**Kick-off: under-cart tugger AGV**

Small and mid-size factories push their parts about on wheeled carts. They want a driverless tugger that drives beneath a cart, couples to it and tows it along a taped route. We sell it through system integrators, about 300 a year. It is a mid-priced product: cost counts, but so does uptime.

**It must**
- tow a 500 kg cart, which rolls on its own casters, at 30 m/min or more, and start it on a 2% slope
- withstand a 2 kN rearward snatch at the coupling without lifting its nose
- follow 50 mm magnetic tape round 1 m curves at full speed
- keep driving across 5 mm dips
- stop within 1 m, loaded, down the 2% slope, also when power fails
- run five hours on a charge, at a mean draw of 200 W
- meet ISO 3691-4, including detection of people, who share the aisles
- let one person with hand tools free the cart and push the vehicle away when the battery is flat
- stay within 1700 mm length and 180 kg, for the turning bays and service hoists.

**The cart (fixed)**
- 1200 mm long. The lane beneath is 450 mm wide and 360 mm high.
- Two guide rails, 390 mm apart inside, lower edges 290 mm above the floor.
- A tow bracket on the centreline, 150 mm from the rear end, 120 mm wide, from 290 to 310 mm above the floor. Its slot, 60 mm wide across the lane, takes a 30 mm pin from below.
- The emergency stop must be within reach while a cart is coupled.

**The charging station (fixed)**
- 24 V, 15 A, on the vehicle's left. Two sprung contacts, one 27 mm above the other, their middle 174 mm above the floor; the lower is positive.

Use is indoors, dry and dusty. Processes and suppliers are open.

---

**What a 500 kg cart asks of the tyres and the pin**

I take 159 kg for the vehicle, the sum of my group estimates. Starting on the slope takes 129 N for the 2%, 194 N for a starting resistance of 3%, and 53 N for 0.08 m/s². That is 376 N, say 380 N.

The snatch is 2 kN at mid-bracket, 300 mm above the floor. It hardly loads the pin: the upper bush ends 34 mm below, so 68 N m on a 29.9 mm section gives 26 MPa. What it threatens is the vehicle's balance.

**Keeping the pin from swinging the cart**

Two fixed drive wheels amidships, steered by their speed difference, are the simplest layout. But the pin must be near the tail, 745 mm behind them, and a 10 degree correction would throw it 129 mm sideways.

So the drive wheels sit in a unit that swivels 90 degrees each way, and the tail has two fixed casters abreast of the pin, where the vehicle has no sideways motion. Two swivel casters carry the nose. With the pin at x = 1345 mm, the cart's front edge comes at x = 295. The stop button, about 58 mm behind the front of the side walls, stays in the open.

Two 50 mm rollers just ahead of the deck, 380 mm over their outsides, run between the cart's rails with 5 mm on each side.

**Two motors between two wheels**

Each 24 V, 200 W gearmotor is 190 mm long with its brake. The wheels' inner faces are 264 mm apart, so two motors end to end on the axle line don't fit. They lie across the unit instead, one ahead of the axle and one behind, and each brake passes through a hole in the opposite side plate. A 06B chain, 13 to 26 teeth, brings 10 N m at 150 rpm to 20 N m at 75 rpm on a 160 mm wheel.

The start needs 380 N × 0.08 m / 2 = 15 N m at each wheel. Speed is 75 × π × 0.16 = 38 m/min.

**Pressing the tyres down without lifting the nose**

A rigidly mounted unit would hang from the casters in a dip. A coil spring with 7 mm wire presses it down instead: 4.6 N/mm × 125 mm = 575 N. With the unit's 24 kg, the tyres carry about 815 N. At a grip of 0.6 they pull 490 N.

A stronger spring would pull more but takes weight off the casters. The 135 kg on the frame, 682 mm ahead of the tail wheels, gives 903 N m. The spring takes back 575 N × 0.745 m = 428 N m, so 475 N m holds the nose down. The snatch asks 2000 × 0.300 = 600 N m, less 232 N m from the vehicle's own inertia (1510 N at 154 mm): 368 N m. A 16 kg steel bar behind the front casters supplies 180 N m of the 475. Without it the nose would lift.

The unit also rocks 2 degrees each way on two pins, 11 mm between the wheels, so that both tyres bear alike.

**Steering without a steering motor**

The speed difference of the wheels turns the unit. At the limit of their grip they give 245 N × 0.314 m = 77 N m about the swivel, while the bushes resist with about 3 N m. A slewing motor would add a drive for nothing. An absolute encoder, geared to a toothed flange on the spindle, reads the angle.

The hollow C45 spindle, 50 mm outside, slides and turns in two dry PTFE-lined bushes about 100 mm apart. Stress doesn't set its size: 490 N at the floor gives 49 N m at the lower bush, or 5 MPa. The 30 mm bore does, since eleven leads pass through it. They then lie in a free loop on a tray, where none bends tighter than 8 diameters.

**A pin that may miss the slot**

A pin driven up rigidly would stall its motor if it met solid bracket. Here a spring raises the pin and a crank only pushes it down, so it can wait under the plate and rise as the slot arrives. The stroke is 50 mm, to 325 mm above the floor, 15 mm past the bracket. The spring gives 97 N when down, at most 2.4 N m on the 25 mm crank; the worm gearmotor gives 6. One switch reports that the pin has really risen.

**Moving a dead vehicle**

The wheel brakes close without power, so the wheels must leave the floor. A second worm gearmotor lifts the drive unit by a 12.5 mm crank. Spring and unit weigh 880 N at the top, at most 11 N m before friction, against 20. By hand, 50 turns of a 5 mm key through the right wall lower the pin, and 25 turns of a hand wheel under the hood lift the wheels. Both worms hold by themselves.

**A body that is cut and welded**

At 300 a year, press tools for the body don't pay. The frame is laser-cut S235, with 8 mm side walls whose weight is useful here. Most cross members stand on tenons in blind holes inside the walls, so they locate themselves for welding and no tenon shows outside. The nose is a separate weldment on four screws. Shafts, hubs and housings are turned. The tyre is the exception: natural rubber moulded onto the aluminium hub, at 600 a year from one mould.

**Supply, stopping and bought parts**

Two 12.8 V, 60 Ah lithium iron phosphate batteries hold 1536 Wh. Copper strips in an acetal block meet the station's contacts, and stay dead until a contactor closes.

The stop button and the obstacle sensor's near field go straight to a safety relay. It opens two contactors in series and cuts the brakes' supply, which never comes from the motor drivers. Motors, chains, bearings, casters, switchgear and sensors are bought. The battery's main leads run along the left wall, those of the tow pin's motor and switches along the right.

**Assembly and service**

The frame is welded and coated, then gets its casters, ballast and nose. The drive unit is built on the bench. The frame, hoisted on four eye bolts, is lowered over its spindle, and its weight closes the spring. The lift flange then locks the two together. The pin unit goes in from below; electrics, hood, batteries, rollers and deck follow. The hood opens 80 degrees on a gas spring, and the casters unscrew from below.

**Check against the brief**

- Speed: met, 38 m/min for 30.
- Start on the slope: not shown. Less the bush friction below, the tyres pull 407 N for 380 N, at an assumed grip of 0.6. It has to be measured on a dusty floor; under 0.56, spring and ballast must grow.
- 5 mm dip: to be tested. The spring loses 23 N and bush friction may take 137 N, leaving 655 N on the tyres and 393 N of pull. At the full 10 mm drop it is 379 N, just short.
- Snatch: met by calculation at 159 kg, 475 N m against 368. A vehicle that came out at 140 kg would need more ballast.
- 1 m curve: to be tested. Cart and vehicle ask about 69 N m in roll; the casters hold 381 N × 0.116 m + 368 N × 0.130 m = 92. The narrow body allows no wider track, so the controller must keep the sideways pull under 250 N. The outer wheel's 38 m/min leaves 38 / 1.157 = 33 m/min on the tape, so full speed must be capped there.
- Stopping: to be tested. With 390 N of grip it takes about 0.7 m, including 0.3 s of reaction.
- Five hours: met by calculation, 1000 Wh or 65% of the charge.
- ISO 3691-4: missed as equipped. The infrared obstacle sensor isn't safety-rated, and no bumper is fitted. The relay has an input for one and the nose has its holes. But a bumper can't give way over a 0.7 m stop, so before release a safety-rated laser scanner must replace the infrared sensor, with a stop field as wide as the cart and longer than the measured stopping distance, and a narrower one for entering the 450 mm lane beneath it at a crawl. Whether the nose slot has room for it and its view has to be worked out. The model still has the infrared sensor, not the scanner.
- Flat battery: not shown. Only 35 mm of lane lie beside the key's hole, so the buyer has to say if the cart's side is open there. The hand effort is to be tested.
- Length: met, 1498 mm of 1700.
- Mass: met by estimate, 159 kg of 180.
- Lane, 450 × 360 mm: met. The width is 401 mm with the drive unit steered and the charging strips included; the raised pin is the highest point, at 325 mm.
- Rails, bracket and reach of the stop: met, as above; the stop lies 237 mm ahead of the cart.
- Station: strips met, 27 mm apart about a height of 174 mm, the lower positive. Its voltage is still to be asked: the batteries need about 29 V to fill.
- Dust: not shown. Bearings are sealed, spindle and pin wiped, but the floor is open under the electrics; their cover has to be worked out.
- Cost: not costed. The laser scanner, a dear part, has to be counted in.

design.py (build123d, millimetres) builds the pieces and their assembly, and ends with product, the parts list, where each made piece names the folder of its shop programs. Its other words: bodies: what moves as one, the first standing still; joins: how the copies of a body hold; joints: a tree, each at 0 in the pose drawn; after: joints that move first; holds_by: the pair that keeps a setting, or hand, or load; stops: copies that meet at the end of a range; loops: pins that close a linkage; couples: gears, screws, belts and cables; followers: pushed along until they touch; rolls: how it runs on the floor; springs: their two ends; cables: drawn only; order: each copy with the way it comes from, and how far; show: about six seconds of the product at work; along: threaded on before the wire is fixed; yearly: how many are made in a year; spec: the ratings, loads, sizes and flows of such a product; turn: leaves its place by turning; drives: what moves each axis; unit: two parts of one bought reducer or screw; tolerances: datums, sizes and fits that matter, by piece. Part 1 of 5:

FILE: design.py
"""Under-cart tugger AGV. x runs from the front edge of the side walls to the tail; the vehicle's left side is -y."""

from math import acos, asin, atan2, cos, degrees, hypot, pi, radians, sin, sqrt, tan

from build123d import *


# Frame
LENGTH, HALF_WIDTH, SKIRT_Z, DECK_Z = 1400, 190, 35, 275
PLATE, SHEET, THIN, BRACKET = 8, 4, 2, 5
INSIDE = HALF_WIDTH - PLATE
FRONT_Z, KNEE_X = 232, 385
SLOPE = degrees(atan2(DECK_Z - FRONT_Z, KNEE_X))
DRIVE_X, ARCH_LENGTH, ARCH_Z, ARCH_R = 600, 282, 188, 62
FLOOR_Z, MID_X = 100, 390
FLOOR_TOP = FLOOR_Z + PLATE
WINDOW_W, WINDOW_Z, NOTCH_Y, NOTCH_Z = 84, (122, 212.5), (58, 148), 165  # openings in the front bulkhead
BRIDGE_X, BRIDGE_Z, BRIDGE_NOTCH, RIB_Z, DUCT_Z = (514, 690), 193, (549, 50), 190, 212
BRIDGE_TOP = BRIDGE_Z + PLATE
FLANGE = 32  # folded tops of the bulkheads
ROLLER_PLATE_X, SPARE_HOLE = (668, 787), (730, 56)
TRAY_X, TRAY_LIP_Z = (807, 1100), 102
TRAY_TOP = SKIRT_Z + SHEET
SHELF_END, SHELF_W, PIN_PLATE_X = 1220, 160, 1255
DECK, LEDGE_W, SEAM = 3, 26, 1
DECK_UNDER = DECK_Z - DECK
DECK_SCREWS = [(x, s * 168) for x in (798, 1276) for s in (-1, 1)]
# Four DIN 580 M8 eye bolts (collar 20) hoist it level under a spreader beam: two through the deck, two under the hood
FRONT_LIFTING_HOLES, LIFTING_HOLES = [[(x, s * 160) for s in (-1, 1)] for x in (325, 1346)]
EYE_HOLE = 21
REST_X, REST_W, REST_H = (60, 335, 450), 14, 28  # tabs under the hood
CLIP_X, CLIP_Y, TIE_AT = 730, 136, (410, 120)  # cable tie mounts
# For welding, the plates locate each other: tenons stand in blind holes inside the walls, and tabs in slots
TENON, TENON_OVER, TAB, SLOT_PLAY = 3, 2, 20, 0.2  # a tenon's diagonal is TENON_OVER more than its plate is thick
STOCK_PLAY = 0.8  # a slot's room across a plate's thickness, which scatters as rolled
TENON_DRILLS = {t: t + TENON_OVER + 0.5 for t in (SHEET, BRACKET, PLATE)}
FLOOR_TENONS, BRIDGE_TENONS, LEDGE_TENONS, TAIL_TENONS = (60, 360), (535, 670), (820, 1220), (1310, 1380)  # along x
WEB_TENONS, REST_TENONS, LIFT_PLATE_TENON = (70, 180), (-7, -21), 204  # along z
FLOOR_TABS, SHELF_TABS = (-100, 100), (-55, 55)  # along y
CLEARANCE = {3: 3.4, 4: 4.5, 5: 5.5, 6: 6.6, 8: 9}
SINK_D = {4: 8.96, 5: 11.2, 6: 13.44, 8: 17.92}  # ISO 10642 heads

# Nose
NOSE, CREASE_Y = 3, 46
NOSE_INSIDE = HALF_WIDTH - NOSE
LIP_X, LIP_CORNER_X, LIP_Z = -98, -66, 77
BROW_X, BROW_CORNER_X, BROW_Z, BROW_LEAN = -90, -65, 169, 20
NOSE_Z, SLOT_X = FRONT_Z - THIN, -18
LEAN = atan2(BROW_LEAN, NOSE_Z - BROW_Z)
NOSE_SCREW_Y, NOSE_SCREW_Z, TAB_W = 168, (60, 195), 32
LAMP_Y, LAMP_Z, LAMP_SIZE, LAMP_SCREW, LED_PITCH = 118, 198, (126, 29), 55, 22
BUMPER_HOLE_Y = (112, 128)
SENSOR_X, SENSOR_W, SENSOR_Z, SENSOR_WINDOW = (-85, -34), 90, (101, 144), 13
SENSOR_SCREW_X, SENSOR_SCREW_Z, SENSOR_LEAD_Z = (-56, -39), 106, 135
SENSOR_FOOT_Y, SENSOR_FOOT_H, SENSOR_ARM_H, SENSOR_SEAM_X, SENSOR_TRIMMER = 57, 30, 14, -60, (-40, 133)

# Hood
HOOD_W, HOOD_X, HOOD_CORNER_X, HOOD_END = 2 * (INSIDE - SEAM), -61, -34, 666
HINGE_X, HINGE_Y, HINGE_LENGTH, KNUCKLE_R, LEAF_W, LEAF = 667, 112, 56, 4, 21, 2.5
HINGE_Z = DECK_Z + KNUCKLE_R
LEAF_SCREWS = [(13, -17), (13, 17)]
LOCK_X, LOCK_D, HANDLE_PITCH, HANDLE_HEIGHT, HANDLE_D, HANDLE_R = -28, 19, 96, 36, 8, 12
ANTENNA_AT = (-16, 114)
DISPLAY_S, DISPLAY_CUT, DISPLAY_SCREW_PITCH, DISPLAY_DEPTH = 103, (78, 140), (90, 152), 32
BUTTON_Y, BUTTON_S, BUTTON_PITCH, BUTTON_HOLE, LEGEND = -135, 58, 35, 22.3, 1.5  # IEC 60947-5-1 mounting holes
BUTTONS = [(BUTTON_S + k * BUTTON_PITCH, BUTTON_Y) for k in range(4)]
SERVICE_AT, BLOCK_DEPTH = (131, 110), 38
HOOD_OPEN, RIB_X, RIB_Y, BALL_REACH = 80, (205, 650), 112, 9  # ribs and gas spring under the hood
STRUT_FOOT, STRUT_HEAD, STRUT_Y = (600, 222), (400, 258), -RIB_Y - BRACKET / 2 - BALL_REACH
STRUT_BRACKET_AT = (STRUT_FOOT[0], STRUT_Y + BALL_REACH + PLATE / 2)
TIE_TAB, TIE_SLOT, TIE_Y, TIE_X, STOP_TIE_Y = (22, 3, 9), (10, 3.5), 140, (240, 360, 480, 600), -102  # the hood's leads are tied to tabs outside its ribs
TIE_TABS = [*[(x, s * TIE_Y) for s in (-1, 1) for x in TIE_X], (DISPLAY_S, STOP_TIE_Y), (DISPLAY_S, TIE_Y)]

# Guide rollers
ROLLER_X, ROLLER_Y, ROLLER_D, ROLLER_GAP, ROLLER_HEIGHT = 730, 165, 50, 3, 42
ROLLER_BEARING, WHEEL_BEARING = (20, 42, 12, 27), (20, 47, 14, 28.6)  # 6004 and 6204: bore, outside, width, inner ring
SEAT_FIT = 0.02  # the middle of N7, as the outer rings turn; the bearings are sealed, with C3 clearance
COLLAR, SPACER, WASHER, RING_D, DRAW = 8, 8, 5, 26, 0.5  # DRAW: shafts end short, so that the washer clamps the rings
ROLLER_STACK = COLLAR + 2 * ROLLER_BEARING[2] + SPACER

# Drive unit, about its swivel axis
STEER = 6
WHEEL_D, WHEEL_W, WHEEL_Y, HUB_D, DISH_D, DISH, HUB_WEB = 160, 50, 132, 104, 96, 8, 3
AXLE_Z = WHEEL_D / 2
TREAD_COUNT, TREAD_W, TREAD_DEPTH, SHOULDER_R, BEAD_D, BEAD = 40, 3.5, 3.5, 12, (108, 122), 0.8
HUB_RIB_D, HUB_RIB_W, HUB_NOTCHES, HUB_NOTCH_D = 116, 14, 6, 12  # a notched rib keys the tyre both ways
HUB_SCREW_R, HUB_SCREWS, HUB_SINK_D, HUB_SINK = 29.5, 6, 9.5, 5.5
BEARING_TOP = WHEEL_W - DISH - HUB_WEB
BEARING_FOOT = BEARING_TOP - 2 * WHEEL_BEARING[2] - SPACER
AXLE_FLANGE_D, AXLE_SCREW_R, CARRIER_Y, CARRIER_X, CARRIER_Z = 50, 19, 86, 146, (32, 128)
AXLE_HOLE = 20.03
AXLE_END = WHEEL_Y + BEARING_TOP - DRAW
SADDLE, SADDLE_X, SADDLE_Z, SADDLE_SCREW_Z, SADDLE_TAB_Z, HOLDER_Y = 12, 38, (30, 56, 120), (72, 110), (83, 99), 74
ROCK, ROCK_Z, ROCK_D, ROCK_FIT, ROCK_SPIGOT = 2, 43, 10, 0.03, 13  # the unit rocks 2 degrees each way: 11 between the wheels
ROCK_BUSH = (12, 18, 1)  # ISO 3547 flanged bush: outside, flange, flange's thickness
GUARD_W, GUARD_REACH, GUARD_TOP, GUARD_SCREW_Z, COVER = 254, 56, 129, (65, 95), 1.2
PITCH, CHAIN_ROLLER, TOOTH_W, SEAT_R = 9.525, 6.35, 5.3, 3.3  # ISO 606 06B-1
MOTOR_TEETH, WHEEL_TEETH, LINKS, MOTOR_X = 13, 26, 40, -95.6
TIP_D, FLANK_R, TOOTH_RELIEF = {MOTOR_TEETH: 43, WHEEL_TEETH: 82.5}, {MOTOR_TEETH: 14.5, WHEEL_TEETH: 32}, (1, 4)  # the middle of ISO 606's tooth forms
SPROCKET_BODY, SPROCKET_BODY_D, SPROCKET_HUB_D, SET_SCREW_Z, SHAFT_SHOULDER = 13, 68, 29, 9, (20, 7)
TEETH_Y, SPROCKET_SPIGOT_D = WHEEL_Y - SPROCKET_BODY, WHEEL_BEARING[1] - 0.08
SPROCKET_HUB = TEETH_Y - TOOTH_W - CARRIER_Y - SHAFT_SHOULDER[1]  # against the shaft's shoulder, the teeth are in the chain's line
MOTOR_SIDE, MOTOR_PCD, MOTOR_SHAFT, MOTOR_KEY, TAKE_UP = 90, 104, 15, 5, 4
MOTOR_WASHER = (8.4, 16, 1.6)  # under hexagon heads, which a spanner reaches behind the chain to tension it
GUIDE_SIZE, GUIDE_Z, GUIDE_SCREW_Y, GUIDE_LEAD = (24, 160, 26), 43, 50, (73, 40)
GUIDE_BAR, BAR_SCREW_Y, LEAD_HOLE = (26, 130, 8), 25, 10

# Suspension and drive lift
DROP, LIFT = 10, 15
SPINDLE_D, SPINDLE_BORE, SPINDLE_Z, HEAD_D, HEAD_FLATS, STOP_FLANGE_D = 50, 30, 31, 62, 58, 90
JOURNAL_D = SPINDLE_D - 0.06  # f7 with its chrome
LEAD_SLOT, LEAD_Z = (22, 21), 42  # the leads enter the spindle's head from both sides
STOP_FLANGE_Z = SADDLE_Z[1] + round(sqrt((STOP_FLANGE_D / 2)**2 - (SADDLE_X - SADDLE / 2)**2) * tan(radians(ROCK)), 1)
THRUST, THRUST_Z, SEAT, SEAT_LIP = (SPINDLE_D, 65, 7, 55), 62, 3, 1.5  # 61810: bore, outside, width, inner ring
THRUST_TOP = THRUST_Z + THRUST[2]
SPRING_Z = THRUST_TOP - SEAT
MAIN_SPRING = dict(wire=7, outer=88, active_coils=10, free_length=252, fitted_length=BRIDGE_Z - SPRING_Z)  # 4.6 N/mm, 575 N: 815 N on the tyres
SPINDLE_BUSH, SPINDLE_WIPER = (55, 20), (58, 4)  # outside and length; the ISO 3547 bushes run dry, 100 apart
SLEEVE_D, SLEEVE_BORE, SLEEVE_PILOT_D, SLEEVE_FLANGE_D, SLEEVE_FLANGE, SLEEVE_SCREW_R = 65, 52, 70, 102, 10, 42
SLEEVE_Z = THRUST_TOP + SEAT_LIP + LIFT + 1
SLEEVE_TOP = BRIDGE_TOP + SLEEVE_FLANGE
BUSH_SEATS = (SLEEVE_Z + SPINDLE_WIPER[1] + DRAW + SPINDLE_BUSH[1], SLEEVE_TOP - DRAW - SPINDLE_BUSH[1])  # the shoulders that they are pressed against
SPINDLE_TOP = SLEEVE_TOP + DROP
MODULE, SECTOR_TEETH, SECTOR, PINION_TEETH, BACKLASH = 2, 66, range(4, 43), 17, (0.3, 0.1)  # teeth on the lift flange turn the steering encoder
PINION_ANGLE, PINION_HUB, PINION_Z = 125, (23, 8), BRIDGE_TOP + 1
PINION_LENGTH = SPINDLE_TOP + PLATE + LIFT + 1 - PINION_Z  # it stays in mesh over the whole travel
ENCODER_SIZE, ENCODER_BOSS, ENCODER_SHAFT, ENCODER_FLAT, ENCODER_SCREW_R = (42, 38), (20, 5), 10, 4, 16
LIFT_FLANGE_BORE, TOP_SCREW_R, LUG_W, LUG_R, STOP_Y = 25, 20, 20, 96, 86
STOPS = [(DRIVE_X - (LUG_W + ROLLER_BEARING[0]) / 2, s * STOP_Y) for s in (-1, 1)]
CRANK, CRANK_GAP, CRANK_BORE, CRANK_KEY, CRANK_HUB_R, CAM_D, CAM_W = 20, 1, 14, 5, 14, 19, 11
CAM_SHANK = 10  # KR 19: the stud is 20 long, plain for this much and then M8
LIFT_THROW = (DROP + LIFT) / 2
LIFT_HUB, CAM_BOSS_D, FLAG_W, FLAG_R = 15, 16, 12, 33  # the crank's flag faces a switch at each end of its half turn
LIFT_Z = SPINDLE_TOP + LIFT - LIFT_THROW - CAM_D / 2
LIFT_ANGLE = degrees(asin((LIFT_THROW - LIFT) / LIFT_THROW))
LIFT_MOTOR_X = BRIDGE_X[0] - BRACKET
WORM_SCREWS = [(s * 30, v) for s in (-1, 1) for v in (-5, 25)]
SWITCH_D, SWITCH_LENGTH, SWITCH_GAP = 12, 56, 2  # the gap is set by the two nuts
SWITCH_TAB_W = 22
LIFT_SWITCH_X = BRIDGE_X[0] + SWITCH_TAB_W / 2
CLAMP_Z, CLAMP_SIZE, CLAMP_SCREWS = 260, (72, 16, 8), [(-30, 0), (30, 0)]
# The drive unit's leads lie on a tray over the steering gear, in a free loop: 0.65 m for 90 degrees of twist, and bends of 8 diameters or more
LOOP_R, LOOP_X, LOOP_STANDOFF, LOOP_HOLE, LOOP_HOLE_X = 43, (526, 690), 50, 60, 613
LOOP_TRAY_Z = BRIDGE_TOP + LOOP_STANDOFF
LOOP_TRAY_END, LOOP_TRAY_Y, LOOP_SCREWS = 765, (106, 124), [(x, s * y) for x, y in ((535, 98), (655, 111)) for s in (-1, 1)]
# Guide sensor, then a motor's Hall encoder, brake and three phases: diameter, lane in the loop, radius of the rise, and place in the spindle's mouth
UNIT_LEADS = [(5, 0, 40, (-7, 0)), (4, 4.8, 38, (-5, 4.5)), (3.5, 8.8, 36, (-2, 7.5)), (3, 12.3, 32, (5.5, 2.5)), (3, 15.6, 32, (4.5, 5.5)), (3, 18.9, 32, (2, 8))]
CLAMP_WAYS = sorted({(s * lane, d) for d, lane, *_ in UNIT_LEADS for s in (-1, 1)})

# Tow pin
PIN_X, PIN_D, STROKE, COLLAR_D, COLLAR_SPIGOT, WIPER = 1345, 30, 50, 60, (44, 6), (29, 38, 4.5)
BUSH_WALL, BUSH_LENGTH, BUSH_LIP, PLAY, PRESS = 3, 25, 2, 0.08, 0.06  # grease is packed between the two bushes
CLOSE = 0.06  # a bush is bored this much over, H7; pressed in, it leaves the chromed pin 0.04 to 0.13 of play
HOUSING_D, HOUSING_FLANGE_D, HOUSING_FLANGE, HOUSING_Z, PIN_SCREW_R = 52, 96, 10, 194, 41
HOUSING_SPIGOT_D, HOUSING_SPIGOT = COLLAR_D + 2, 5  # the unit comes out downward with its collar on
PIN_PLATE_Z = DECK_UNDER - PLATE
PIN_FRAME_X, PIN_FRAME_W, PIN_FRAME_Z = (1278, 1390), 160, (42, PIN_PLATE_Z - HOUSING_FLANGE)
PIN_FRAME_FLOOR = PIN_FRAME_Z[0] + BRACKET
SHOE_TOP = HOUSING_Z - BUSH_LIP - STROKE
SHOE_X = PIN_FRAME_X[0] + BRACKET + CRANK_GAP + CRANK + 1.5
PIN_CRANK_Z = SHOE_TOP + (CAM_D + STROKE) / 2
PIN_FLAG_R, PIN_FLAG_STEP = 54, 7  # the crank's flag faces a switch at each dead centre; a third tells that the pin has risen
PIN_SWITCH_AT = [*[(0, PIN_CRANK_Z + s * PIN_FLAG_R) for s in (-1, 1)], (-67, SHOE_TOP - PLATE / 2 + STROKE)]
RELEASE_HOLE = 10  # in the right wall, for a hexagon key on the motor's rear shaft
ROD_OFFSET, ROD_SIZE, SPRING_GUIDE_SIZE = 34, (12, 150), (18, 75)
PIN_SPRING = dict(wire=2, outer=24, active_coils=16, free_length=190, fitted_length=SHOE_TOP - PLATE - PIN_FRAME_FLOOR)

# Casters
CASTER_D, CASTER_W, CASTER_TRAIL, CASTER_PLATE, CASTER_HOLES = 75, 32, 24, (92, 64, 4), (74, 45)
FRONT_CASTERS = [(75, s * 116) for s in (-1, 1)]  # as far apart as they can swivel between the walls
REAR_CASTERS, CASTER_SEAT_Y = [(PIN_X, s * 130) for s in (-1, 1)], 92  # abreast of the tow pin, so that all the weight holds the nose down
WEIGHT_X, WEIGHT_SIZE = 195, (100, 340, 60)  # 16 kg behind the front casters, against the pull at the pin's height
WEIGHT_SCREWS = [(WEIGHT_X + x, y) for x in (-35, 35) for y in (-110, 110)]

# Charging plate
CHARGE_X, CHARGE_Z, CHARGE_SIZE, EAR_X, EAR_W, EAR = 1068, 174, (144, 60, 13), 83, 22, 5
STRIP_SIZE, STRIP_Y, STRIP_SINK, STRIP_SCREW_X = (120, 22, 4), 13.5, 3, (-45, -15, 15, 45)
STUDS, STUD_SLEEVE, STUD_HOLE = [(STRIP_SCREW_X[0], s * STRIP_Y) for s in (-1, 1)], (10, 25), 10.2  # plus and minus; sleeves clamp strip to lug through metal
STRIP_SCREWS = [(x, s * STRIP_Y) for s in (-1, 1) for x in STRIP_SCREW_X[1:]]

# Batteries and electrics
BATTERY_SIZE, BATTERY_X, POLE_AT, POLE = (138, 229, 208), (886, 1025), (40, 85), 3
PAD_SIZE, PAD_Z = (30, 160, 6), 80
POLE_Z = TRAY_TOP + BATTERY_SIZE[2] + POLE
STRAP_X, STRAP_W, STRAP_SCREW_Y, STRAP_TOE = sum(BATTERY_X) / 2, 60, 133, 144
STRAP_Y, STRAP_TOP, FOAM = BATTERY_SIZE[1] / 2 + THIN, BATTERY_SIZE[2] + 4, 6  # the foam under the strap is squeezed by a third
CLINCH_HOLE = 8.75
GROMMET_AT, GROMMET_HOLE = (-165, 160), 20
FUSE_AT, CHARGE_RELAY_AT, FOOT_PITCH = (1148, -25), (1190, 20), 84
THERMOSTAT_AT, THERMOSTAT_SIZE = (BATTERY_X[1] + BATTERY_SIZE[0] / 2, 40, 158), (30, 20, 5)
DUCT_X, DUCT_Y, DUCT_SIZE, DUCT_SCREW_X = (398, 1132), 160, (30, 30), (410, 1120)
PANEL_X, PANEL_W, PANEL_LIFT = (15, 300), 332, 10
PANEL_TOP = FLOOR_TOP + PANEL_LIFT + SHEET
PANEL_SCREWS = [(x, s * 156) for x in (30, 288) for s in (-1, 1)]
RAIL_X, RAIL_LENGTH, RAIL_H, RAIL_SCREW_Y = 235, 354, 7.5, 150  # EN 60715, 35 mm
RAIL_TOP = PANEL_TOP + RAIL_H
WAYS, WAY_PITCH = 17, 5.2
END_CLAMP_W, BREAKER_W, EARTH_W, CONTACTOR_W, MODULE_W, RELAY_W = 8, 54, 24, 45, 22.5, 16
ROW = [END_CLAMP_W, BREAKER_W, EARTH_W, CONTACTOR_W, CONTACTOR_W, MODULE_W, RELAY_W, RELAY_W, MODULE_W, WAYS * WAY_PITCH, END_CLAMP_W]  # shut up between two end clamps
ROW_Y = [sum(ROW[:k]) + (width - sum(ROW)) / 2 for k, width in enumerate(ROW)]
END_CLAMP_Y, (BREAKER_Y, EARTH_Y), CONTACTOR_Y, SAFETY_Y, RELAY_Y, (RADIO_Y, TERMINALS_Y) = ROW_Y[::10], ROW_Y[1:3], ROW_Y[3:5], ROW_Y[5], ROW_Y[6:8], ROW_Y[8:10]
BREAKER_H, EARTH_H, CONTACTOR_H, SAFETY_H, RELAY_H, RADIO_H, TERMINALS_H = 66, 48, 70, 85, 66, 70, 42
BOARD_AT, BOARD_SIZE, BOARD_LIFT = (95, 30), (100, 160, 1.6), 8
BOARD_HOLES = [(s * 45, y) for s in (-1, 1) for y in range(-75, 76, 50)]
BOARD_SCREWS = [(BOARD_AT[0] + x, BOARD_AT[1] + y) for x, y in BOARD_HOLES]
BOARD_TOP = PANEL_TOP + BOARD_LIFT + BOARD_SIZE[2]
SOCKETS = dict(supply=(41, -60), relays=(41, -39), inputs=(41, 3), buses=(41, 38), radio=(41, 61),
               left_lamp=(-41, -56), sounder=(-41, -36), obstacle=(-41, -10), right_lamp=(-41, 56))
SOUNDER_AT, SOUNDER_PITCH = (70, -95), 60
INLET_AT, INLET_PITCH, INLET_SIZE, RESISTOR_AT, RESISTOR_PITCH, RESISTOR_SIZE = (125, -140), 56, (36, 40, 36), (145, -80), 42, (16, 28, 14)
DRIVER_Y, DRIVER_Z, DRIVER_SIZE, DRIVER_PITCH, PLUG_PITCH, PLUG_SIZE = 78, 152, (118, 76, 34), 108, 18, (8, 15, 12)
READER_X, READER_Z, READER_W, READER_BRACKET = (255, 285, 352), 50, 270, 4
READER_MOUNT = [(267, s * 110) for s in (-1, 1)]
READER_AT, READER_Y, READER_PITCH, READER_LEAD_X = 320, (-100, 0, 100), 44, 334
CABLE_HOLE = 13

UP, DOWN, FORE, AFT, LEFT, RIGHT = (0, 0, 1), (0, 0, -1), (-1, 0, 0), (1, 0, 0), (0, -1, 0), (0, 1, 0)
ON_Z = (Align.CENTER, Align.CENTER, Align.MIN)
UNDER_Z = (Align.CENTER, Align.CENTER, Align.MAX)


def span(x0, x1, y0, y1):
    """Corners of a rectangle."""
    return [(x0, y0), (x1, y0), (x1, y1), (x0, y1)]


def grid(dx, dy, x=0, y=0):
    """Four points about a centre."""
    return span(x - dx / 2, x + dx / 2, y - dy / 2, y + dy / 2)


def ring_of(r, count, start=0, x=0, y=0):
    return [(x + r * cos(radians(start + 360 * k / count)), y + r * sin(radians(start + 360 * k / count))) for k in range(count)]


def outline(points, plane=Plane.XY):
    """A closed sketch through points (u, v); a third number rounds that corner."""
    with BuildSketch() as sketch:
        area = sum(a[0] * b[1] - a[1] * b[0] for a, b in zip(points, [*points[1:], points[0]]))
        Polygon(*[p[:2] for p in (points if area > 0 else points[::-1])], align=None)
        for p in points:
            if len(p) > 2:
                fillet(sketch.vertices().sort_by_distance((*p[:2], 0))[0], p[2])
    return plane * sketch.sketch


def rounded(points, r):
    return [(*p, r) for p in points]


def half_section(*points):
    """Half section of a turned piece through points (diameter, z); a third number chamfers that corner."""
    corners, ring = [], [Vector(p[0] / 2, p[1]) for p in points]
    for k, p in enumerate(points):
        ends = [ring[k] + (q - ring[k]).normalized() * p[2] for q in (ring[k - 1], ring[(k + 1) % len(ring)])] if len(p) > 2 else [ring[k]]
        corners += [(q.X, q.Y) for q in ends]
    return outline(corners, Plane.XZ)


def lathed(*section):
    with BuildPart() as part:
        revolve(half_section(*section), Axis.Z)
    return part.part


def folded(points, t, r, plane=Plane.XZ):
    """Section of folded sheet: points run along one face, the metal lies to their left; r is the inside radius."""
    line = [Vector(p) for p in points]
    left = [Vector(a.Y - b.Y, b.X - a.X).normalized() for a, b in zip(line, line[1:])]
    near, far = [points[0]], [tuple(line[0] + left[0] * t)[:2]]
    for p, a, b in zip(line[1:], left, left[1:]):
        q, turns_left = p + (a + b) * (t / (1 + a.dot(b))), a.cross(b).Z > 0
        near.append((p.X, p.Y, r + t * turns_left))
        far.append((q.X, q.Y, r + t * (not turns_left)))
    return outline([*near, points[-1], tuple(line[-1] + left[-1] * t)[:2], *far[::-1]], plane)


def bores(points, d, plane=Plane.XY, depth=None):
    """Hole cutters that enter at plane, against its normal; through, or blind with a drill's point."""
    tip = [(0, -depth - d * 0.3), (d, -depth)] if depth else [(0, -30), (d, -30)]
    return cutters(points, plane, *tip, (d, 0), (0, 0))


def tapped(points, d, plane, depth):
    """Blind tapped holes: the thread, then three pitches of tap drill."""
    pitch = {3: 0.5, 4: 0.7, 5: 0.8, 6: 1, 8: 1.25}[d]
    core, floor = round(d - pitch + 0.01, 1), -depth - 3 * pitch
    return cutters(points, plane, (0, floor - core * 0.3), (core, floor), (core, -depth), (d, -depth), (d, 0), (0, 0))


def countersinks(points, d, plane):
    return cutters(points, plane, (0, -30), (CLEARANCE[d], -30), (CLEARANCE[d], (CLEARANCE[d] - SINK_D[d]) / 2), (SINK_D[d], 0), (0, 0))


def cutters(points, plane, *section):
    tool = lathed(*section)
    return [plane.location * Pos(*p) * tool for p in points]


def cut(*tools):
    add([t for group in tools for t in group], mode=Mode.SUBTRACT)


def tenons(t, places, upright=False, edges=(-INSIDE, INSIDE)):
    """Adds tenons at (x, z) to the edges of a plate of thickness t."""
    with Locations(*[(x, y, z) for x, z in places for y in edges]):
        Box(round(sqrt((t + TENON_OVER)**2 - t**2), 1), 2 * TENON, t, rotation=(0, 90 * upright, 0))


def tab_slots(t, places, plane):
    """Cuts slots for the tabs of a plate of thickness t."""
    for place in places:
        extrude(outline(grid(TAB + SLOT_PLAY, t + STOCK_PLAY, *place), plane), PLATE, mode=Mode.SUBTRACT)


def level(z):
    return Plane.XY.offset(z)


def across(x):
    """A plane across the vehicle: u is y, v is z, and it faces the tail."""
    return Plane.YZ.offset(x)


def along(y):
    """A plane along the vehicle: u is x, v is z, and it faces left."""
    return Plane.XZ.offset(-y)


def facing(way, *point):
    """A place whose z axis points that way."""
    return Plane(point, x_dir=RIGHT if way[0] else AFT, z_dir=way).location


def facets(front, corner, inset, back):
    """Plan of a plate behind the three facets of the nose."""
    side = [(back, NOSE_INSIDE), (corner + inset, NOSE_INSIDE), (front + inset, CREASE_Y)]
    return side + [(x, -y) for x, y in side[::-1]]


def facet_plane(front, corner, lean, y, z, foot_z):
    """The outer face of a side facet, with its origin at y and z."""
    run, rise = Vector(corner - front, (NOSE_INSIDE - CREASE_Y) * (1 if y > 0 else -1), 0), Vector(sin(lean), 0, cos(lean))
    x = front + (corner - front) * (abs(y) - CREASE_Y) / (NOSE_INSIDE - CREASE_Y) + (z - foot_z) * tan(lean)
    return Plane((x, y, z), x_dir=run, z_dir=rise.cross(run) * (1 if y > 0 else -1))


def pitch_r(teeth):
    return PITCH / 2 / sin(pi / teeth)


PANEL = Plane((0, 0, FRONT_Z), x_dir=(cos(radians(SLOPE)), 0, sin(radians(SLOPE))), z_dir=(-sin(radians(SLOPE)), 0, cos(radians(SLOPE))))
LAMP_PLANES = [facet_plane(BROW_X, BROW_CORNER_X, LEAN, s * LAMP_Y, LAMP_Z, BROW_Z) for s in (-1, 1)]
HANDLE_FEET = [(LOCK_X, s * HANDLE_PITCH / 2) for s in (-1, 1)]
HINGE_SCREWS = {side: [(HINGE_X + side * u, s * HINGE_Y + v) for s in (-1, 1) for u, v in LEAF_SCREWS] for side in (-1, 1)}
ROLLERS = [(ROLLER_X, s * ROLLER_Y) for s in (-1, 1)]
NOSE_SCREWS = [(s * NOSE_SCREW_Y, z) for s in (-1, 1) for z in NOSE_SCREW_Z]
SLEEVE_SCREWS = ring_of(SLEEVE_SCREW_R, 4, 45)
PIN_SCREWS, PIN_FRAME_SCREWS = ring_of(PIN_SCREW_R, 4, 45), ring_of(PIN_SCREW_R, 2, 90)
AXLE_SCREWS = ring_of(AXLE_SCREW_R, 4, 45)
HUB_NOTCH_AT = ring_of(HUB_RIB_D / 2 + 1, HUB_NOTCHES)
TOP_SCREWS = ring_of(TOP_SCREW_R, 6)[1:]  # one place is left out, so that the lift flange fits one way only
ENCODER_AT, = ring_of(MODULE * (SECTOR_TEETH + PINION_TEETH) / 2, 1, PINION_ANGLE, DRIVE_X)
ENCODER_SCREWS, ENCODER_LEAD = ring_of(ENCODER_SCREW_R, 3, 90), (ENCODER_AT[0], ENCODER_AT[1] + 40)
MOTOR_SCREWS = ring_of(MOTOR_PCD / 2, 4, 45)
SADDLE_SCREWS = [(s * SADDLE_X, z) for s in (-1, 1) for z in SADDLE_SCREW_Z]
GUARD_SCREWS = [(s * (CARRIER_Y + PLATE / 2), z) for s in (-1, 1) for z in GUARD_SCREW_Z]
DRIVER_SCREWS = [(s * DRIVER_Y + k * DRIVER_PITCH / 2, DRIVER_Z) for s in (-1, 1) for k in (-1, 1)]
READER_SCREWS = [(READER_AT, y + k * READER_PITCH / 2) for y in READER_Y for k in (-1, 1)]
SHELF_SCREWS = [(x, y + k * FOOT_PITCH / 2) for x, y in (FUSE_AT, CHARGE_RELAY_AT) for k in (-1, 1)]
SOUNDER_SCREWS = [(SOUNDER_AT[0] + k * SOUNDER_PITCH / 2, SOUNDER_AT[1]) for k in (-1, 1)]
FOOT_SCREWS = [(x + k * pitch / 2, y) for (x, y), pitch in ((INLET_AT, INLET_PITCH), (RESISTOR_AT, RESISTOR_PITCH)) for k in (-1, 1)]
RAIL_SCREWS = [(RAIL_X, s * RAIL_SCREW_Y) for s in (-1, 1)]
STRAP_SCREWS = [(STRAP_X + k * STRAP_W / 4, s * STRAP_SCREW_Y) for s in (-1, 1) for k in (-1, 1)]
CLIPS = [(CLIP_X, s * CLIP_Y) for s in (-1, 1)]
EARS = [(s * EAR_X, 0) for s in (-1, 1)]
RESTS = [(PANEL if x < KNEE_X else level(DECK_Z)).location * Pos(x, 0, -THIN) for x in REST_X]
TIES = [(PANEL if x < KNEE_X else level(DECK_Z)).location * Pos(x, y, -THIN) for x, y in TIE_TABS]
TENON_HOLES = {  # by the thickness of the plate that stands in them
    SHEET: [*[(x + SHEET / 2, z) for x in (MID_X, TRAY_X[1]) for z in WEB_TENONS], *[(x, DECK_UNDER - SHEET / 2) for x in LEDGE_TENONS]],
    BRACKET: [(LIFT_MOTOR_X + BRACKET / 2, LIFT_PLATE_TENON)],
    PLATE: [*[(x, z + PLATE / 2) for row, z in ((FLOOR_TENONS + TAIL_TENONS, FLOOR_Z), (BRIDGE_TENONS, BRIDGE_Z), (TAIL_TENONS, PIN_PLATE_Z)) for x in row],
            *[tuple((rest * Pos(0, 0, z)).position)[::2] for rest in RESTS for z in REST_TENONS]],
}


def caster_holes(casters):
    """The swivel casters' plates lie across the vehicle."""
    return [p for at in casters for p in grid(*CASTER_HOLES[::-1 if at in FRONT_CASTERS else 1], *at)]


# ---- Frame: laser-cut S235, MIG welded, then powder coated

def side_wall(inside):
    """inside: the y of the face that has the holes for the tenons."""
    arch = [(DRIVE_X - ARCH_LENGTH / 2, SKIRT_Z), *[(DRIVE_X + s * ARCH_LENGTH / 2, ARCH_Z, ARCH_R) for s in (-1, 1)], (DRIVE_X + ARCH_LENGTH / 2, SKIRT_Z)]
    with BuildPart() as wall:
        extrude(outline([(0, SKIRT_Z), *arch, (LENGTH, SKIRT_Z), (LENGTH, DECK_Z), (KNEE_X, DECK_Z), (0, FRONT_Z)], along(PLATE)), PLATE)
        cut(*[bores([(0, 0)], TENON_DRILLS[t], Plane((x, inside, z), z_dir=RIGHT if inside else LEFT), TENON + DRAW) for t, places in TENON_HOLES.items() for x, z in places])
    return wall.part


def make_right_wall():
    with BuildPart() as wall:
        add(side_wall(0))
        cut(bores([spot(WORMS[1] * WORM)[::2]], RELEASE_HOLE, along(0)))
    return wall.part


def make_left_wall():
    face = Plane((CHARGE_X, 0, CHARGE_Z), x_dir=AFT, z_dir=LEFT)
    with BuildPart() as wall:
        add(side_wall(PLATE))
        extrude(outline(rounded(grid(STRIP_SIZE[0], CHARGE_SIZE[1] - 10), 6), face), -PLATE, mode=Mode.SUBTRACT)  # behind the charging plate
        cut(bores(EARS, 5, face))
    return wall.part


def make_front_bulkhead():
    top, (y0, y1) = NOSE_Z, NOTCH_Y
    side = [(INSIDE, top), (y1, top, 3), (y1, NOTCH_Z, 10), (y0, NOTCH_Z, 10), (y0, top, 3)]
    with BuildPart() as bulkhead:
        extrude(outline([(-INSIDE, SKIRT_Z), (INSIDE, SKIRT_Z), *side, *[(-p[0], *p[1:]) for p in side[::-1]]], Plane.YZ), SHEET)
        extrude(outline(rounded(span(-WINDOW_W / 2, WINDOW_W / 2, *WINDOW_Z), 4), Plane.YZ), SHEET, mode=Mode.SUBTRACT)
        for s in (-1, 1):
            extrude(outline(rounded(span(s * 15, s * 145, SKIRT_Z + 13, FLOOR_Z - 12), 10), Plane.YZ), SHEET, mode=Mode.SUBTRACT)
        tab_slots(PLATE, [(y, FLOOR_Z + PLATE / 2) for y in FLOOR_TABS], Plane.YZ)
        cut(bores(NOSE_SCREWS, CLEARANCE[6], across(SHEET)))
    return bulkhead.part


def make_front_floor():
    """Tapped for the casters, which are changed from below, and for the front eye bolts; the counterweight hangs under it."""
    top = level(PLATE)
    with BuildPart() as floor:
        extrude(outline(span(SHEET, MID_X, -INSIDE, INSIDE)), PLATE)
        tenons(PLATE, [(x, PLATE / 2) for x in FLOOR_TENONS])
        for y in FLOOR_TABS:
            extrude(outline(grid(2 * TENON, TAB, SHEET, y)), PLATE)
        for x0, x1 in ((25, 135), (255, 315)):  # air for the electrics, before and behind the counterweight
            extrude(outline(rounded(span(x0, x1, -52, 52), 15)), PLATE, mode=Mode.SUBTRACT)
        cut(bores(caster_holes(FRONT_CASTERS) + FRONT_LIFTING_HOLES, 8, top), bores(PANEL_SCREWS + READER_MOUNT, 4, top),
            bores([(READER_LEAD_X, y) for y in READER_Y], CABLE_HOLE, top), bores(WEIGHT_SCREWS, CLEARANCE[8], top))
    return floor.part


def make_counterweight():
    """A length of flat bar."""
    with BuildPart() as weight:
        Box(*WEIGHT_SIZE, align=UNDER_Z)
        cut(tapped([(x - WEIGHT_X, y) for x, y in WEIGHT_SCREWS], 8, Plane.XY, 20))
    return weight.part


def make_mid_bulkhead():
    with BuildPart() as bulkhead:
        extrude(folded([(MID_X + FLANGE, DUCT_Z), (MID_X, DUCT_Z), (MID_X, SKIRT_Z)], SHEET, SHEET), INSIDE, both=True)
        tenons(SHEET, [(MID_X + SHEET / 2, z) for z in WEB_TENONS], upright=True)
        extrude(outline([(-130, SKIRT_Z), (130, SKIRT_Z), (130, FLOOR_Z - 8, 20), (-130, FLOOR_Z - 8, 20)], across(MID_X)), SHEET, mode=Mode.SUBTRACT)
        cut(bores(DRIVER_SCREWS, 4, across(MID_X + SHEET)), bores([(DUCT_SCREW_X[0], s * DUCT_Y) for s in (-1, 1)], 4, level(DUCT_Z)), bores([TIE_AT], 3, level(DUCT_Z)))
    return bulkhead.part


def make_bridge():
    (x0, x1), (notch_x, notch_y) = BRIDGE_X, BRIDGE_NOTCH
    top, encoder = level(PLATE), Plane((*ENCODER_AT, PLATE))
    with BuildPart() as bridge:
        extrude(outline([(x0, -INSIDE), (x1, -INSIDE), (x1, INSIDE), (x0, INSIDE), (x0, notch_y), (notch_x, notch_y, 6), (notch_x, -notch_y, 6), (x0, -notch_y)]), PLATE)
        tenons(PLATE, [(x, PLATE / 2) for x in BRIDGE_TENONS])
        tab_slots(PLATE, [STRUT_BRACKET_AT], Plane.XY)
        cut(bores([(DRIVE_X, 0)], SLEEVE_PILOT_D + 0.4, top), bores([(DRIVE_X + x, y) for x, y in SLEEVE_SCREWS], 6, top), bores(STOPS, 8, top), bores(LOOP_SCREWS, 4, top),
            bores([(0, 0)], ENCODER_BOSS[0] + SLOT_PLAY, encoder), bores(ENCODER_SCREWS, CLEARANCE[4], encoder), bores([ENCODER_LEAD], CABLE_HOLE, top))
    return bridge.part


def make_lift_plate():
    """The lift motor hangs on its middle, the cable clamp on its two ears, and the ducts lie on its ends."""
    seat, y, (sill, top) = DUCT_Y - DUCT_SIZE[0] / 2 - 2, BRIDGE_NOTCH[1], [CLAMP_Z + s * CLAMP_SIZE[1] / 2 for s in (-1, 1)]
    side = [(INSIDE, RIB_Z), (INSIDE, DUCT_Z), (seat, DUCT_Z, 2), (seat, BRIDGE_TOP, 5), (y, BRIDGE_TOP, 5), (y, top, 6), (22, top, 3), (22, sill, 3)]
    face = across(BRACKET)
    with BuildPart() as plate:
        extrude(outline(side + [(-p[0], *p[1:]) for p in side[::-1]], Plane.YZ), BRACKET)
        tenons(BRACKET, [(BRACKET / 2, LIFT_PLATE_TENON)], upright=True)
        cut(bores([(0, LIFT_Z)], 24.4, face), countersinks([(u, LIFT_Z + v) for u, v in WORM_SCREWS], 6, face), bores([(u, CLAMP_Z) for u, _ in CLAMP_SCREWS], 4, face))
    return plate.part


def make_switch_tab():
    """About its switch. It stands in the corner between the lift plate and the side of the bridge's notch, and braces the plate."""
    foot, half = BRIDGE_Z - LIFT_Z, SWITCH_TAB_W / 2
    with BuildPart() as tab:
        extrude(outline([(-half, foot), (half, foot), (half, half, 6), (-half, half)], Plane.XZ), BRACKET / 2, both=True)
        cut(bores([(0, 0)], SWITCH_D + 0.5, along(-BRACKET / 2)))
    return tab.part


def make_roller_plate():
    with BuildPart() as plate:
        extrude(outline(span(*ROLLER_PLATE_X, -INSIDE, INSIDE)), -PLATE)
        cut(bores(ROLLERS, 8), bores([SPARE_HOLE], 6), bores(HINGE_SCREWS[1], 4), tapped([(x, -y) for x, y in CLIPS], 3, Plane((0, 0, -PLATE), x_dir=AFT, z_dir=DOWN), 5))
    return plate.part


def make_battery_tray():
    x0, x1 = TRAY_X
    section = [(x0, TRAY_LIP_Z), (x0, SKIRT_Z), (x1 + SHEET, SKIRT_Z), (x1 + SHEET, DUCT_Z - SHEET), (x1 + FLANGE, DUCT_Z - SHEET)]
    with BuildPart() as tray:
        extrude(folded(section, SHEET, SHEET), INSIDE, both=True)
        tenons(SHEET, [(x1 + SHEET / 2, z) for z in WEB_TENONS], upright=True)
        tab_slots(SHEET, [(y, FLOOR_TOP - SHEET / 2) for y in SHELF_TABS], across(x1))
        for x in BATTERY_X:  # air for the batteries
            extrude(outline(rounded(grid(104, 190, x), 15), level(TRAY_TOP)), -SHEET, mode=Mode.SUBTRACT)
        extrude(outline(rounded(grid(190, 55, 0, 158), 15), across(x1)), SHEET, mode=Mode.SUBTRACT)
        cut(bores(STRAP_SCREWS, CLINCH_HOLE, level(TRAY_TOP)), bores([GROMMET_AT], GROMMET_HOLE, across(x1 + SHEET)),
            bores([(DUCT_SCREW_X[1], s * DUCT_Y) for s in (-1, 1)], 4, level(DUCT_Z)))
    return tray.part


def make_tail_shelf():
    x0 = TRAY_X[1] + SHEET
    with BuildPart() as shelf:
        extrude(outline([(x0, -SHELF_W / 2), (SHELF_END, -SHELF_W / 2, 8), (SHELF_END, SHELF_W / 2, 8), (x0, SHELF_W / 2)]), -SHEET)
        for y in SHELF_TABS:
            extrude(outline(grid(2 * TENON, TAB, x0, y)), -SHEET)
        cut(bores(SHELF_SCREWS, 4))
    return shelf.part


def make_caster_seat():
    """About its caster, in the corner of side wall and tail wall."""
    x, y = REAR_CASTERS[1]
    half = LENGTH - SHEET - x
    with BuildPart() as seat:
        extrude(outline(span(-half, half, CASTER_SEAT_Y - y, INSIDE - y)), PLATE)
        tenons(PLATE, [(u - x, PLATE / 2) for u in TAIL_TENONS], edges=[INSIDE - y])
        cut(bores(grid(*CASTER_HOLES), 8, level(PLATE)))
    return seat.part


def make_pin_plate():
    with BuildPart() as plate:
        extrude(outline(span(PIN_PLATE_X, LENGTH - SHEET, -INSIDE, INSIDE)), -PLATE)
        tenons(PLATE, [(x, -PLATE / 2) for x in TAIL_TENONS])
        for s in (-1, 1):
            extrude(outline(rounded(span(PIN_PLATE_X + 25, LENGTH - 30, s * 72, s * 140), 12)), -PLATE, mode=Mode.SUBTRACT)
        cut(bores([(PIN_X, 0)], HOUSING_SPIGOT_D + 0.4), bores([(PIN_X + x, y) for x, y in PIN_SCREWS], CLEARANCE[6]), bores(DECK_SCREWS[2:], 4), bores(LIFTING_HOLES, 8))
    return plate.part


def make_tail_wall():
    with BuildPart() as wall:
        extrude(outline(span(-INSIDE, INSIDE, SKIRT_Z, DECK_UNDER), Plane.YZ), SHEET)
    return wall.part


def make_deck_ledge():
    """y is measured from its screw; the right one is the same piece, turned over."""
    with BuildPart() as ledge:
        edge = INSIDE - DECK_SCREWS[1][1]
        extrude(outline(span(ROLLER_PLATE_X[1], PIN_PLATE_X, -edge, LEDGE_W - edge)), SHEET / 2, both=True)
        tenons(SHEET, [(x, 0) for x in LEDGE_TENONS], edges=[-edge])
        cut(bores([(DECK_SCREWS[0][0], 0)], 4, level(SHEET / 2)))
    return ledge.part


def make_hood_rest():
    with BuildPart() as rest:
        Box(PLATE, REST_W, REST_H, align=UNDER_Z)
        tenons(PLATE, [(0, z) for z in REST_TENONS], upright=True, edges=[REST_W / 2])
    return rest.part


# ---- Nose: a weldment of its own, screwed to the front bulkhead

def make_nose_cheek():
    points = [(0, SKIRT_Z), (0, NOSE_Z), (BROW_CORNER_X + BROW_LEAN, NOSE_Z), (BROW_CORNER_X, BROW_Z), (SLOT_X, BROW_Z, NOSE),
              (SLOT_X, LIP_Z, NOSE), (LIP_CORNER_X, LIP_Z), (LIP_CORNER_X, SKIRT_Z)]
    with BuildPart() as cheek:
        extrude(outline(points, along(NOSE)), NOSE)
    return cheek.part


LIP_INSET, BROW_INSET, NOSE_TOP_INSET = NOSE + 0.1, NOSE + 1.3, NOSE


def make_nose_channel():
    with BuildPart() as channel:
        extrude(folded([(BROW_X + BROW_INSET, BROW_Z), (SLOT_X, BROW_Z), (SLOT_X, LIP_Z), (LIP_X + LIP_INSET, LIP_Z)], NOSE, NOSE), NOSE_INSIDE, both=True)
        for front, corner, inset, z in ((BROW_X, BROW_CORNER_X, BROW_INSET, BROW_Z), (LIP_X, LIP_CORNER_X, LIP_INSET, LIP_Z - NOSE)):
            for s in (-1, 1):
                extrude(outline([(front + inset, s * CREASE_Y), (front + inset, s * NOSE_INSIDE), (corner + inset, s * NOSE_INSIDE)], level(z)), NOSE, mode=Mode.SUBTRACT)
        back = across(SLOT_X + NOSE)
        cut(bores([(s * SENSOR_FOOT_Y, SENSOR_SCREW_Z) for s in (-1, 1)], CLEARANCE[4], back), bores([(0, SENSOR_LEAD_Z)], CABLE_HOLE, back))
    return channel.part


def make_lip_band():
    plan = [(LIP_CORNER_X, NOSE_INSIDE), (LIP_X, CREASE_Y), (LIP_X, -CREASE_Y), (LIP_CORNER_X, -NOSE_INSIDE)]
    with BuildPart() as band:
        extrude(folded(plan, NOSE, NOSE, level(SKIRT_Z)), LIP_Z - SKIRT_Z)
        for y in BUMPER_HOLE_Y:  # for the bumper that some vehicles carry
            for s in (-1, 1):
                cut(bores([(0, 0)], 4.2, facet_plane(LIP_X, LIP_CORNER_X, 0, s * y, LIP_Z - 10, SKIRT_Z)))
    return band.part


def make_brow_band():
    leaning = Plane((BROW_X, 0, BROW_Z), x_dir=(cos(LEAN), 0, -sin(LEAN)), z_dir=(sin(LEAN), 0, cos(LEAN)))
    sweep, height = BROW_CORNER_X - BROW_X, hypot(BROW_LEAN, NOSE_Z - BROW_Z)
    back, rise = sweep * cos(LEAN), sweep * sin(LEAN)
    foot = [(-NOSE_INSIDE, rise), (-CREASE_Y, 0), (CREASE_Y, 0), (NOSE_INSIDE, rise)]
    with BuildPart() as band:
        extrude(folded([(back, NOSE_INSIDE), (0, CREASE_Y), (0, -CREASE_Y), (back, -NOSE_INSIDE)], NOSE, NOSE, leaning), 2 * height, both=True)
        front = Plane(leaning.origin, x_dir=RIGHT, z_dir=leaning.x_dir)
        extrude(outline(foot + [(y, v + height) for y, v in foot[::-1]], front), 2 * sweep, both=True, mode=Mode.INTERSECT)
        for plane in LAMP_PLANES:
            cut(bores([(-LAMP_SCREW, 0), (LAMP_SCREW, 0)], 3, plane), bores([(0, 0)], CABLE_HOLE, plane))
    return band.part

def make_nose_floor():
    with BuildPart() as floor:
        extrude(outline(facets(LIP_X, LIP_CORNER_X, LIP_INSET, 0)), NOSE)
    return floor.part


def make_nose_top():
    opening = [(0, -132), (-30, -132, 6), (-47, -60, 6), (-47, 60, 6), (-30, 132, 6), (0, 132)]  # for lock and handle
    with BuildPart() as top:
        extrude(outline(facets(BROW_X + BROW_LEAN, BROW_CORNER_X + BROW_LEAN, NOSE_TOP_INSET, 0) + opening), -NOSE)
    return top.part


def make_nose_tab():
    y0, y1 = NOSE_SCREW_Y - NOSE_INSIDE, NOSE_SCREW_Y - NOSE_INSIDE + TAB_W
    with BuildPart() as tab:
        extrude(outline(span(y0, y1, -13, 13)), PLATE / 2, both=True)
        cut(bores([(0, 0)], 6, level(PLATE / 2)))
    return tab.part


def make_sensor_bracket():
    """The right one, about the height of its screws; the left one is the same piece, turned over."""
    y, toe, tip, neck = SENSOR_W / 2, SENSOR_FOOT_Y + 10, SENSOR_SCREW_X[0] - 7, SLOT_X - 10
    arm, foot = SENSOR_ARM_H / 2, SENSOR_FOOT_H / 2
    side = [(tip, arm, 5), (neck, arm, 3), (neck, foot, 3), (SLOT_X, foot)]
    with BuildPart() as bracket:
        extrude(folded([(tip, y), (SLOT_X, y), (SLOT_X, toe)], THIN, THIN, Plane.XY), foot, both=True)
        extrude(outline(side + [(p[0], -p[1], *p[2:]) for p in side[::-1]], Plane.XZ), toe, both=True, mode=Mode.INTERSECT)
        fillet(bracket.edges().filter_by(Axis.X).group_by(Axis.Y)[-1], 8)
        cut(bores([(SENSOR_FOOT_Y, 0)], CLEARANCE[4], across(SLOT_X)), bores([(x, 0) for x in SENSOR_SCREW_X], CLEARANCE[4], along(y)))
    return bracket.part


# ---- Covers

def make_hood():
    with BuildPart() as hood:
        extrude(folded([(HOOD_END, DECK_Z), (KNEE_X, DECK_Z), (0, FRONT_Z), (HOOD_X, FRONT_Z)], THIN, 2 * THIN), HOOD_W / 2, both=True)
        with BuildSketch() as plan:
            with BuildLine():
                ThreePointArc((HOOD_CORNER_X, HOOD_W / 2), (HOOD_X, 0), (HOOD_CORNER_X, -HOOD_W / 2))
                Polyline((HOOD_CORNER_X, -HOOD_W / 2), (HOOD_END, -HOOD_W / 2), (HOOD_END, HOOD_W / 2), (HOOD_CORNER_X, HOOD_W / 2))
            make_face()
            fillet(plan.vertices().group_by(Axis.X)[0], 5)
        extrude(amount=2 * DECK_Z, mode=Mode.INTERSECT)
        extrude(outline(rounded(grid(*DISPLAY_CUT, DISPLAY_S), 2), PANEL), -THIN, mode=Mode.SUBTRACT)
        front = level(FRONT_Z)
        cut(bores(BUTTONS + [SERVICE_AT], BUTTON_HOLE, PANEL), bores(grid(*DISPLAY_SCREW_PITCH, DISPLAY_S), CLEARANCE[3], PANEL),
            bores([(LOCK_X, 0)], LOCK_D + 0.3, front), bores(HANDLE_FEET, CLEARANCE[4], front), bores([ANTENNA_AT], 8.3, front),
            bores(HINGE_SCREWS[-1], CLEARANCE[4], level(DECK_Z)))
    return hood.part


def make_hood_rib():
    """The left rib carries the gas spring."""
    (x0, x1), under = RIB_X, DECK_Z - THIN
    knee = KNEE_X + THIN * tan(radians(SLOPE / 2))
    front = under - (knee - x0) * tan(radians(SLOPE))
    belly = STRUT_HEAD[1] - 10
    with BuildPart() as rib:
        extrude(outline([(x0, front), (knee, under, 2 * THIN), (x1, under), (x1, under - 12, 3), (STRUT_HEAD[0] + 30, belly, 30), (KNEE_X, belly, 30), (330, under - 18, 30), (x0, front - 5, 3)],
                        Plane.XZ), BRACKET / 2, both=True)
        cut(bores([STRUT_HEAD], 6, along(-BRACKET / 2)))
    return rib.part


def make_tie_tab():
    """It hangs under the hood by its two legs; a lead lies on each side, and a tie goes round them through the slot."""
    (length, t, height), (slot, depth) = TIE_TAB, TIE_SLOT
    side = [(length / 2, -height, 2), (length / 2, 0), (slot / 2, 0), (slot / 2, -depth, 1)]
    with BuildPart() as tab:
        extrude(outline(side + [(-p[0], *p[1:]) for p in side[::-1]], Plane.XZ), t / 2, both=True)
    return tab.part


def make_strut_bracket():
    """Its tab goes through the bridge, and is welded from both sides."""
    ball, half = STRUT_FOOT[1] - BRIDGE_TOP, TAB / 2 + 5
    with BuildPart() as bracket:
        extrude(outline([(-half, 0), (half, 0), (half, ball + 11, 10), (-half, ball + 11, 10)], Plane.XZ), PLATE / 2, both=True)
        Box(TAB, PLATE, PLATE, align=UNDER_Z)
        cut(bores([(0, ball)], 6, along(-PLATE / 2)))
    return bracket.part


def make_deck():
    with BuildPart() as deck:
        extrude(outline(rounded(span(ROLLER_PLATE_X[1] + SEAM, LENGTH, SEAM - INSIDE, INSIDE - SEAM), 2)), -DECK)
        cut(bores([(PIN_X, 0)], COLLAR_D + 1), bores([(PIN_X + x, y) for x, y in PIN_SCREWS], 12.5), bores(LIFTING_HOLES, EYE_HOLE), countersinks(DECK_SCREWS, 4, Plane.XY))
    return deck.part


def make_handle():
    y = HANDLE_PITCH / 2
    with BuildPart() as handle:
        with BuildLine() as path:
            FilletPolyline((0, -y, 0), (0, -y, HANDLE_HEIGHT), (0, y, HANDLE_HEIGHT), (0, y, 0), radius=HANDLE_R)
        with BuildSketch(Plane((0, -y, 0))):
            Circle(HANDLE_D / 2)
        sweep(path=path.wire())
        cut(tapped([(0, -y), (0, y)], 4, -Plane.XY, 10))
    return handle.part


# ---- Rollers, and the rings that they share with the wheels

def make_guide_roller():
    bore, lip = ROLLER_BEARING[1] - SEAT_FIT, ROLLER_STACK - ROLLER_GAP
    with BuildPart() as roller:
        revolve(half_section((bore, 0, 0.5), (ROLLER_D, 0, 1), (ROLLER_D, ROLLER_HEIGHT, 1), (39, ROLLER_HEIGHT, 0.5), (39, lip), (bore, lip)), Axis.Z)
    return roller.part


def make_post():
    seat, top = ROLLER_BEARING[0], ROLLER_STACK - DRAW
    with BuildPart() as post:
        revolve(half_section((CLEARANCE[8], 0), (RING_D, 0, 0.5), (RING_D, COLLAR), (seat, COLLAR), (seat, top, 1), (CLEARANCE[8], top)), Axis.Z)
    return post.part


def spacer(length):
    bore = WHEEL_BEARING[0] + 0.2
    with BuildPart() as ring:
        revolve(half_section((bore, 0, 0.3), (RING_D, 0, 0.3), (RING_D, length, 0.3), (bore, length, 0.3)), Axis.Z)
    return ring.part


def make_bearing_spacer():
    return spacer(SPACER)


def make_axle_spacer():
    return spacer(WHEEL_Y + BEARING_FOOT - CARRIER_Y - PLATE)


def make_end_washer():
    with BuildPart() as washer:
        revolve(half_section((0, 0), (RING_D, 0, 0.3), (RING_D, WASHER, 0.8), (0, WASHER)), Axis.Z)
        cut(countersinks([(0, 0)], 8, level(WASHER)))
    return washer.part


# ---- Drive unit

def hub_rib():
    with BuildPart() as rib:
        with BuildSketch(level(WHEEL_W / 2)):
            Circle(HUB_RIB_D / 2)
            Circle(DISH_D / 2, mode=Mode.SUBTRACT)
            with Locations(*HUB_NOTCH_AT):
                Circle(HUB_NOTCH_D / 2, mode=Mode.SUBTRACT)
        extrude(amount=HUB_RIB_W / 2, both=True)
    return rib.part


def make_wheel_hub():
    bore, web = WHEEL_BEARING[1] - SEAT_FIT, WHEEL_W - DISH
    screws = ring_of(HUB_SCREW_R, HUB_SCREWS)
    with BuildPart() as hub:
        revolve(half_section((bore, 0, 0.8), (HUB_D, 0), (HUB_D, WHEEL_W), (DISH_D, WHEEL_W, 1), (DISH_D, web), (34, web), (34, BEARING_TOP), (bore, BEARING_TOP)), Axis.Z)
        add(hub_rib())
        cut(bores(screws, CLEARANCE[5], level(web), WHEEL_W), cutters(screws, level(web), *span(0, HUB_SINK_D, -HUB_SINK, 0)))
    return hub.part


def make_tyre():
    """Vulcanised onto the hub's rim, which is grit blasted and primed for it."""
    r, mid = WHEEL_D / 2, WHEEL_W / 2
    groove = [(r, mid - TREAD_W / 2), (r - TREAD_DEPTH, mid - TREAD_W / 2), (r - TREAD_DEPTH, mid + TREAD_W / 2), (r, mid + TREAD_W / 2)]
    with BuildPart() as tyre:
        revolve(outline([(HUB_D / 2, 0), (r, 0, SHOULDER_R), *groove, (r, WHEEL_W, SHOULDER_R), (HUB_D / 2, WHEEL_W)], Plane.XZ), Axis.Z)
        for z, out in ((0, -BEAD), (WHEEL_W, BEAD)):
            revolve(half_section((BEAD_D[0], z), (BEAD_D[1], z), (BEAD_D[1] - 2 * BEAD, z + out), (BEAD_D[0] + 2 * BEAD, z + out)), Axis.Z)
        add(hub_rib(), mode=Mode.SUBTRACT)
        for z, start in ((0, 0.5), (mid + 2 * TREAD_W, 0)):
            with BuildSketch(level(z)):
                with PolarLocations(r, TREAD_COUNT, (start + 0.25) * 360 / TREAD_COUNT):
                    Rectangle(2 * TREAD_DEPTH, TREAD_W)
            extrude(amount=mid - 2 * TREAD_W, mode=Mode.SUBTRACT)
    return tyre.part


def sprocket_outline(teeth):
    """ISO 606 tooth gaps, the first on +x: a roller seat, and two flanks that run on from it to just outside the blank."""
    r, rim, flank, step = pitch_r(teeth), TIP_D[teeth] / 2 + 0.1, FLANK_R[teeth], 360 / teeth
    seating = Vector(-1, 0).rotate(Axis.Z, -(130 - 90 / teeth) / 2)
    root, centre = [Vector(r, 0) + seating * reach for reach in (SEAT_R, SEAT_R + flank)]
    tip = (centre.normalized() * rim).rotate(Axis.Z, -degrees(acos((rim**2 + centre.length**2 - flank**2) / (2 * rim * centre.length))))
    with BuildSketch() as sketch:
        with BuildLine():
            for k in range(teeth):
                at = lambda p, side=1, gap=k: Vector(p.X, side * p.Y).rotate(Axis.Z, gap * step)
                RadiusArc(at(tip, -1), at(root, -1), -flank)
                ThreePointArc(at(root, -1), at(Vector(r - SEAT_R, 0)), at(root))
                RadiusArc(at(root), at(tip), -flank)
                Line(at(tip), at(tip, -1, k + 1))
        make_face()
    return sketch.sketch


def tooth_section(teeth, foot):
    """Half section of a sprocket's rim from z = foot up, relieved on both sides to lead into the chain."""
    rim, (side, height) = TIP_D[teeth], TOOTH_RELIEF
    return [(rim - 2 * height, foot), (rim, foot + side), (rim, foot + TOOTH_W - side), (rim - 2 * height, foot + TOOTH_W)]


def wheel_sprocket_blank():
    """Its spigot centres in the hub and keeps the inner bearing in."""
    bore, spigot, top, foot = 41, SPROCKET_SPIGOT_D, BEARING_FOOT - 0.2, -SPROCKET_BODY - TOOTH_W
    return lathed((bore, foot, 0.5), *tooth_section(WHEEL_TEETH, foot), (SPROCKET_BODY_D, -SPROCKET_BODY), (SPROCKET_BODY_D, 0, 0.5), (spigot, 0), (spigot, top, 0.5), (bore, top))


def make_wheel_sprocket():
    with BuildPart() as sprocket:
        add(wheel_sprocket_blank())
        extrude(sprocket_outline(WHEEL_TEETH), WHEEL_W, both=True, mode=Mode.INTERSECT)
        cut(bores(ring_of(HUB_SCREW_R, HUB_SCREWS), 5))
    return sprocket.part


def keyway(bore, key):
    """DIN 6885 keyway on +x."""
    return span(0, bore / 2 + {5: 2.3}[key], -key / 2, key / 2)


def motor_sprocket_blank():
    foot = -TOOTH_W - SPROCKET_HUB
    return lathed((MOTOR_SHAFT, foot, 0.5), (SPROCKET_HUB_D, foot, 0.5), (SPROCKET_HUB_D, -TOOTH_W), *tooth_section(MOTOR_TEETH, -TOOTH_W), (MOTOR_SHAFT, 0, 0.5))
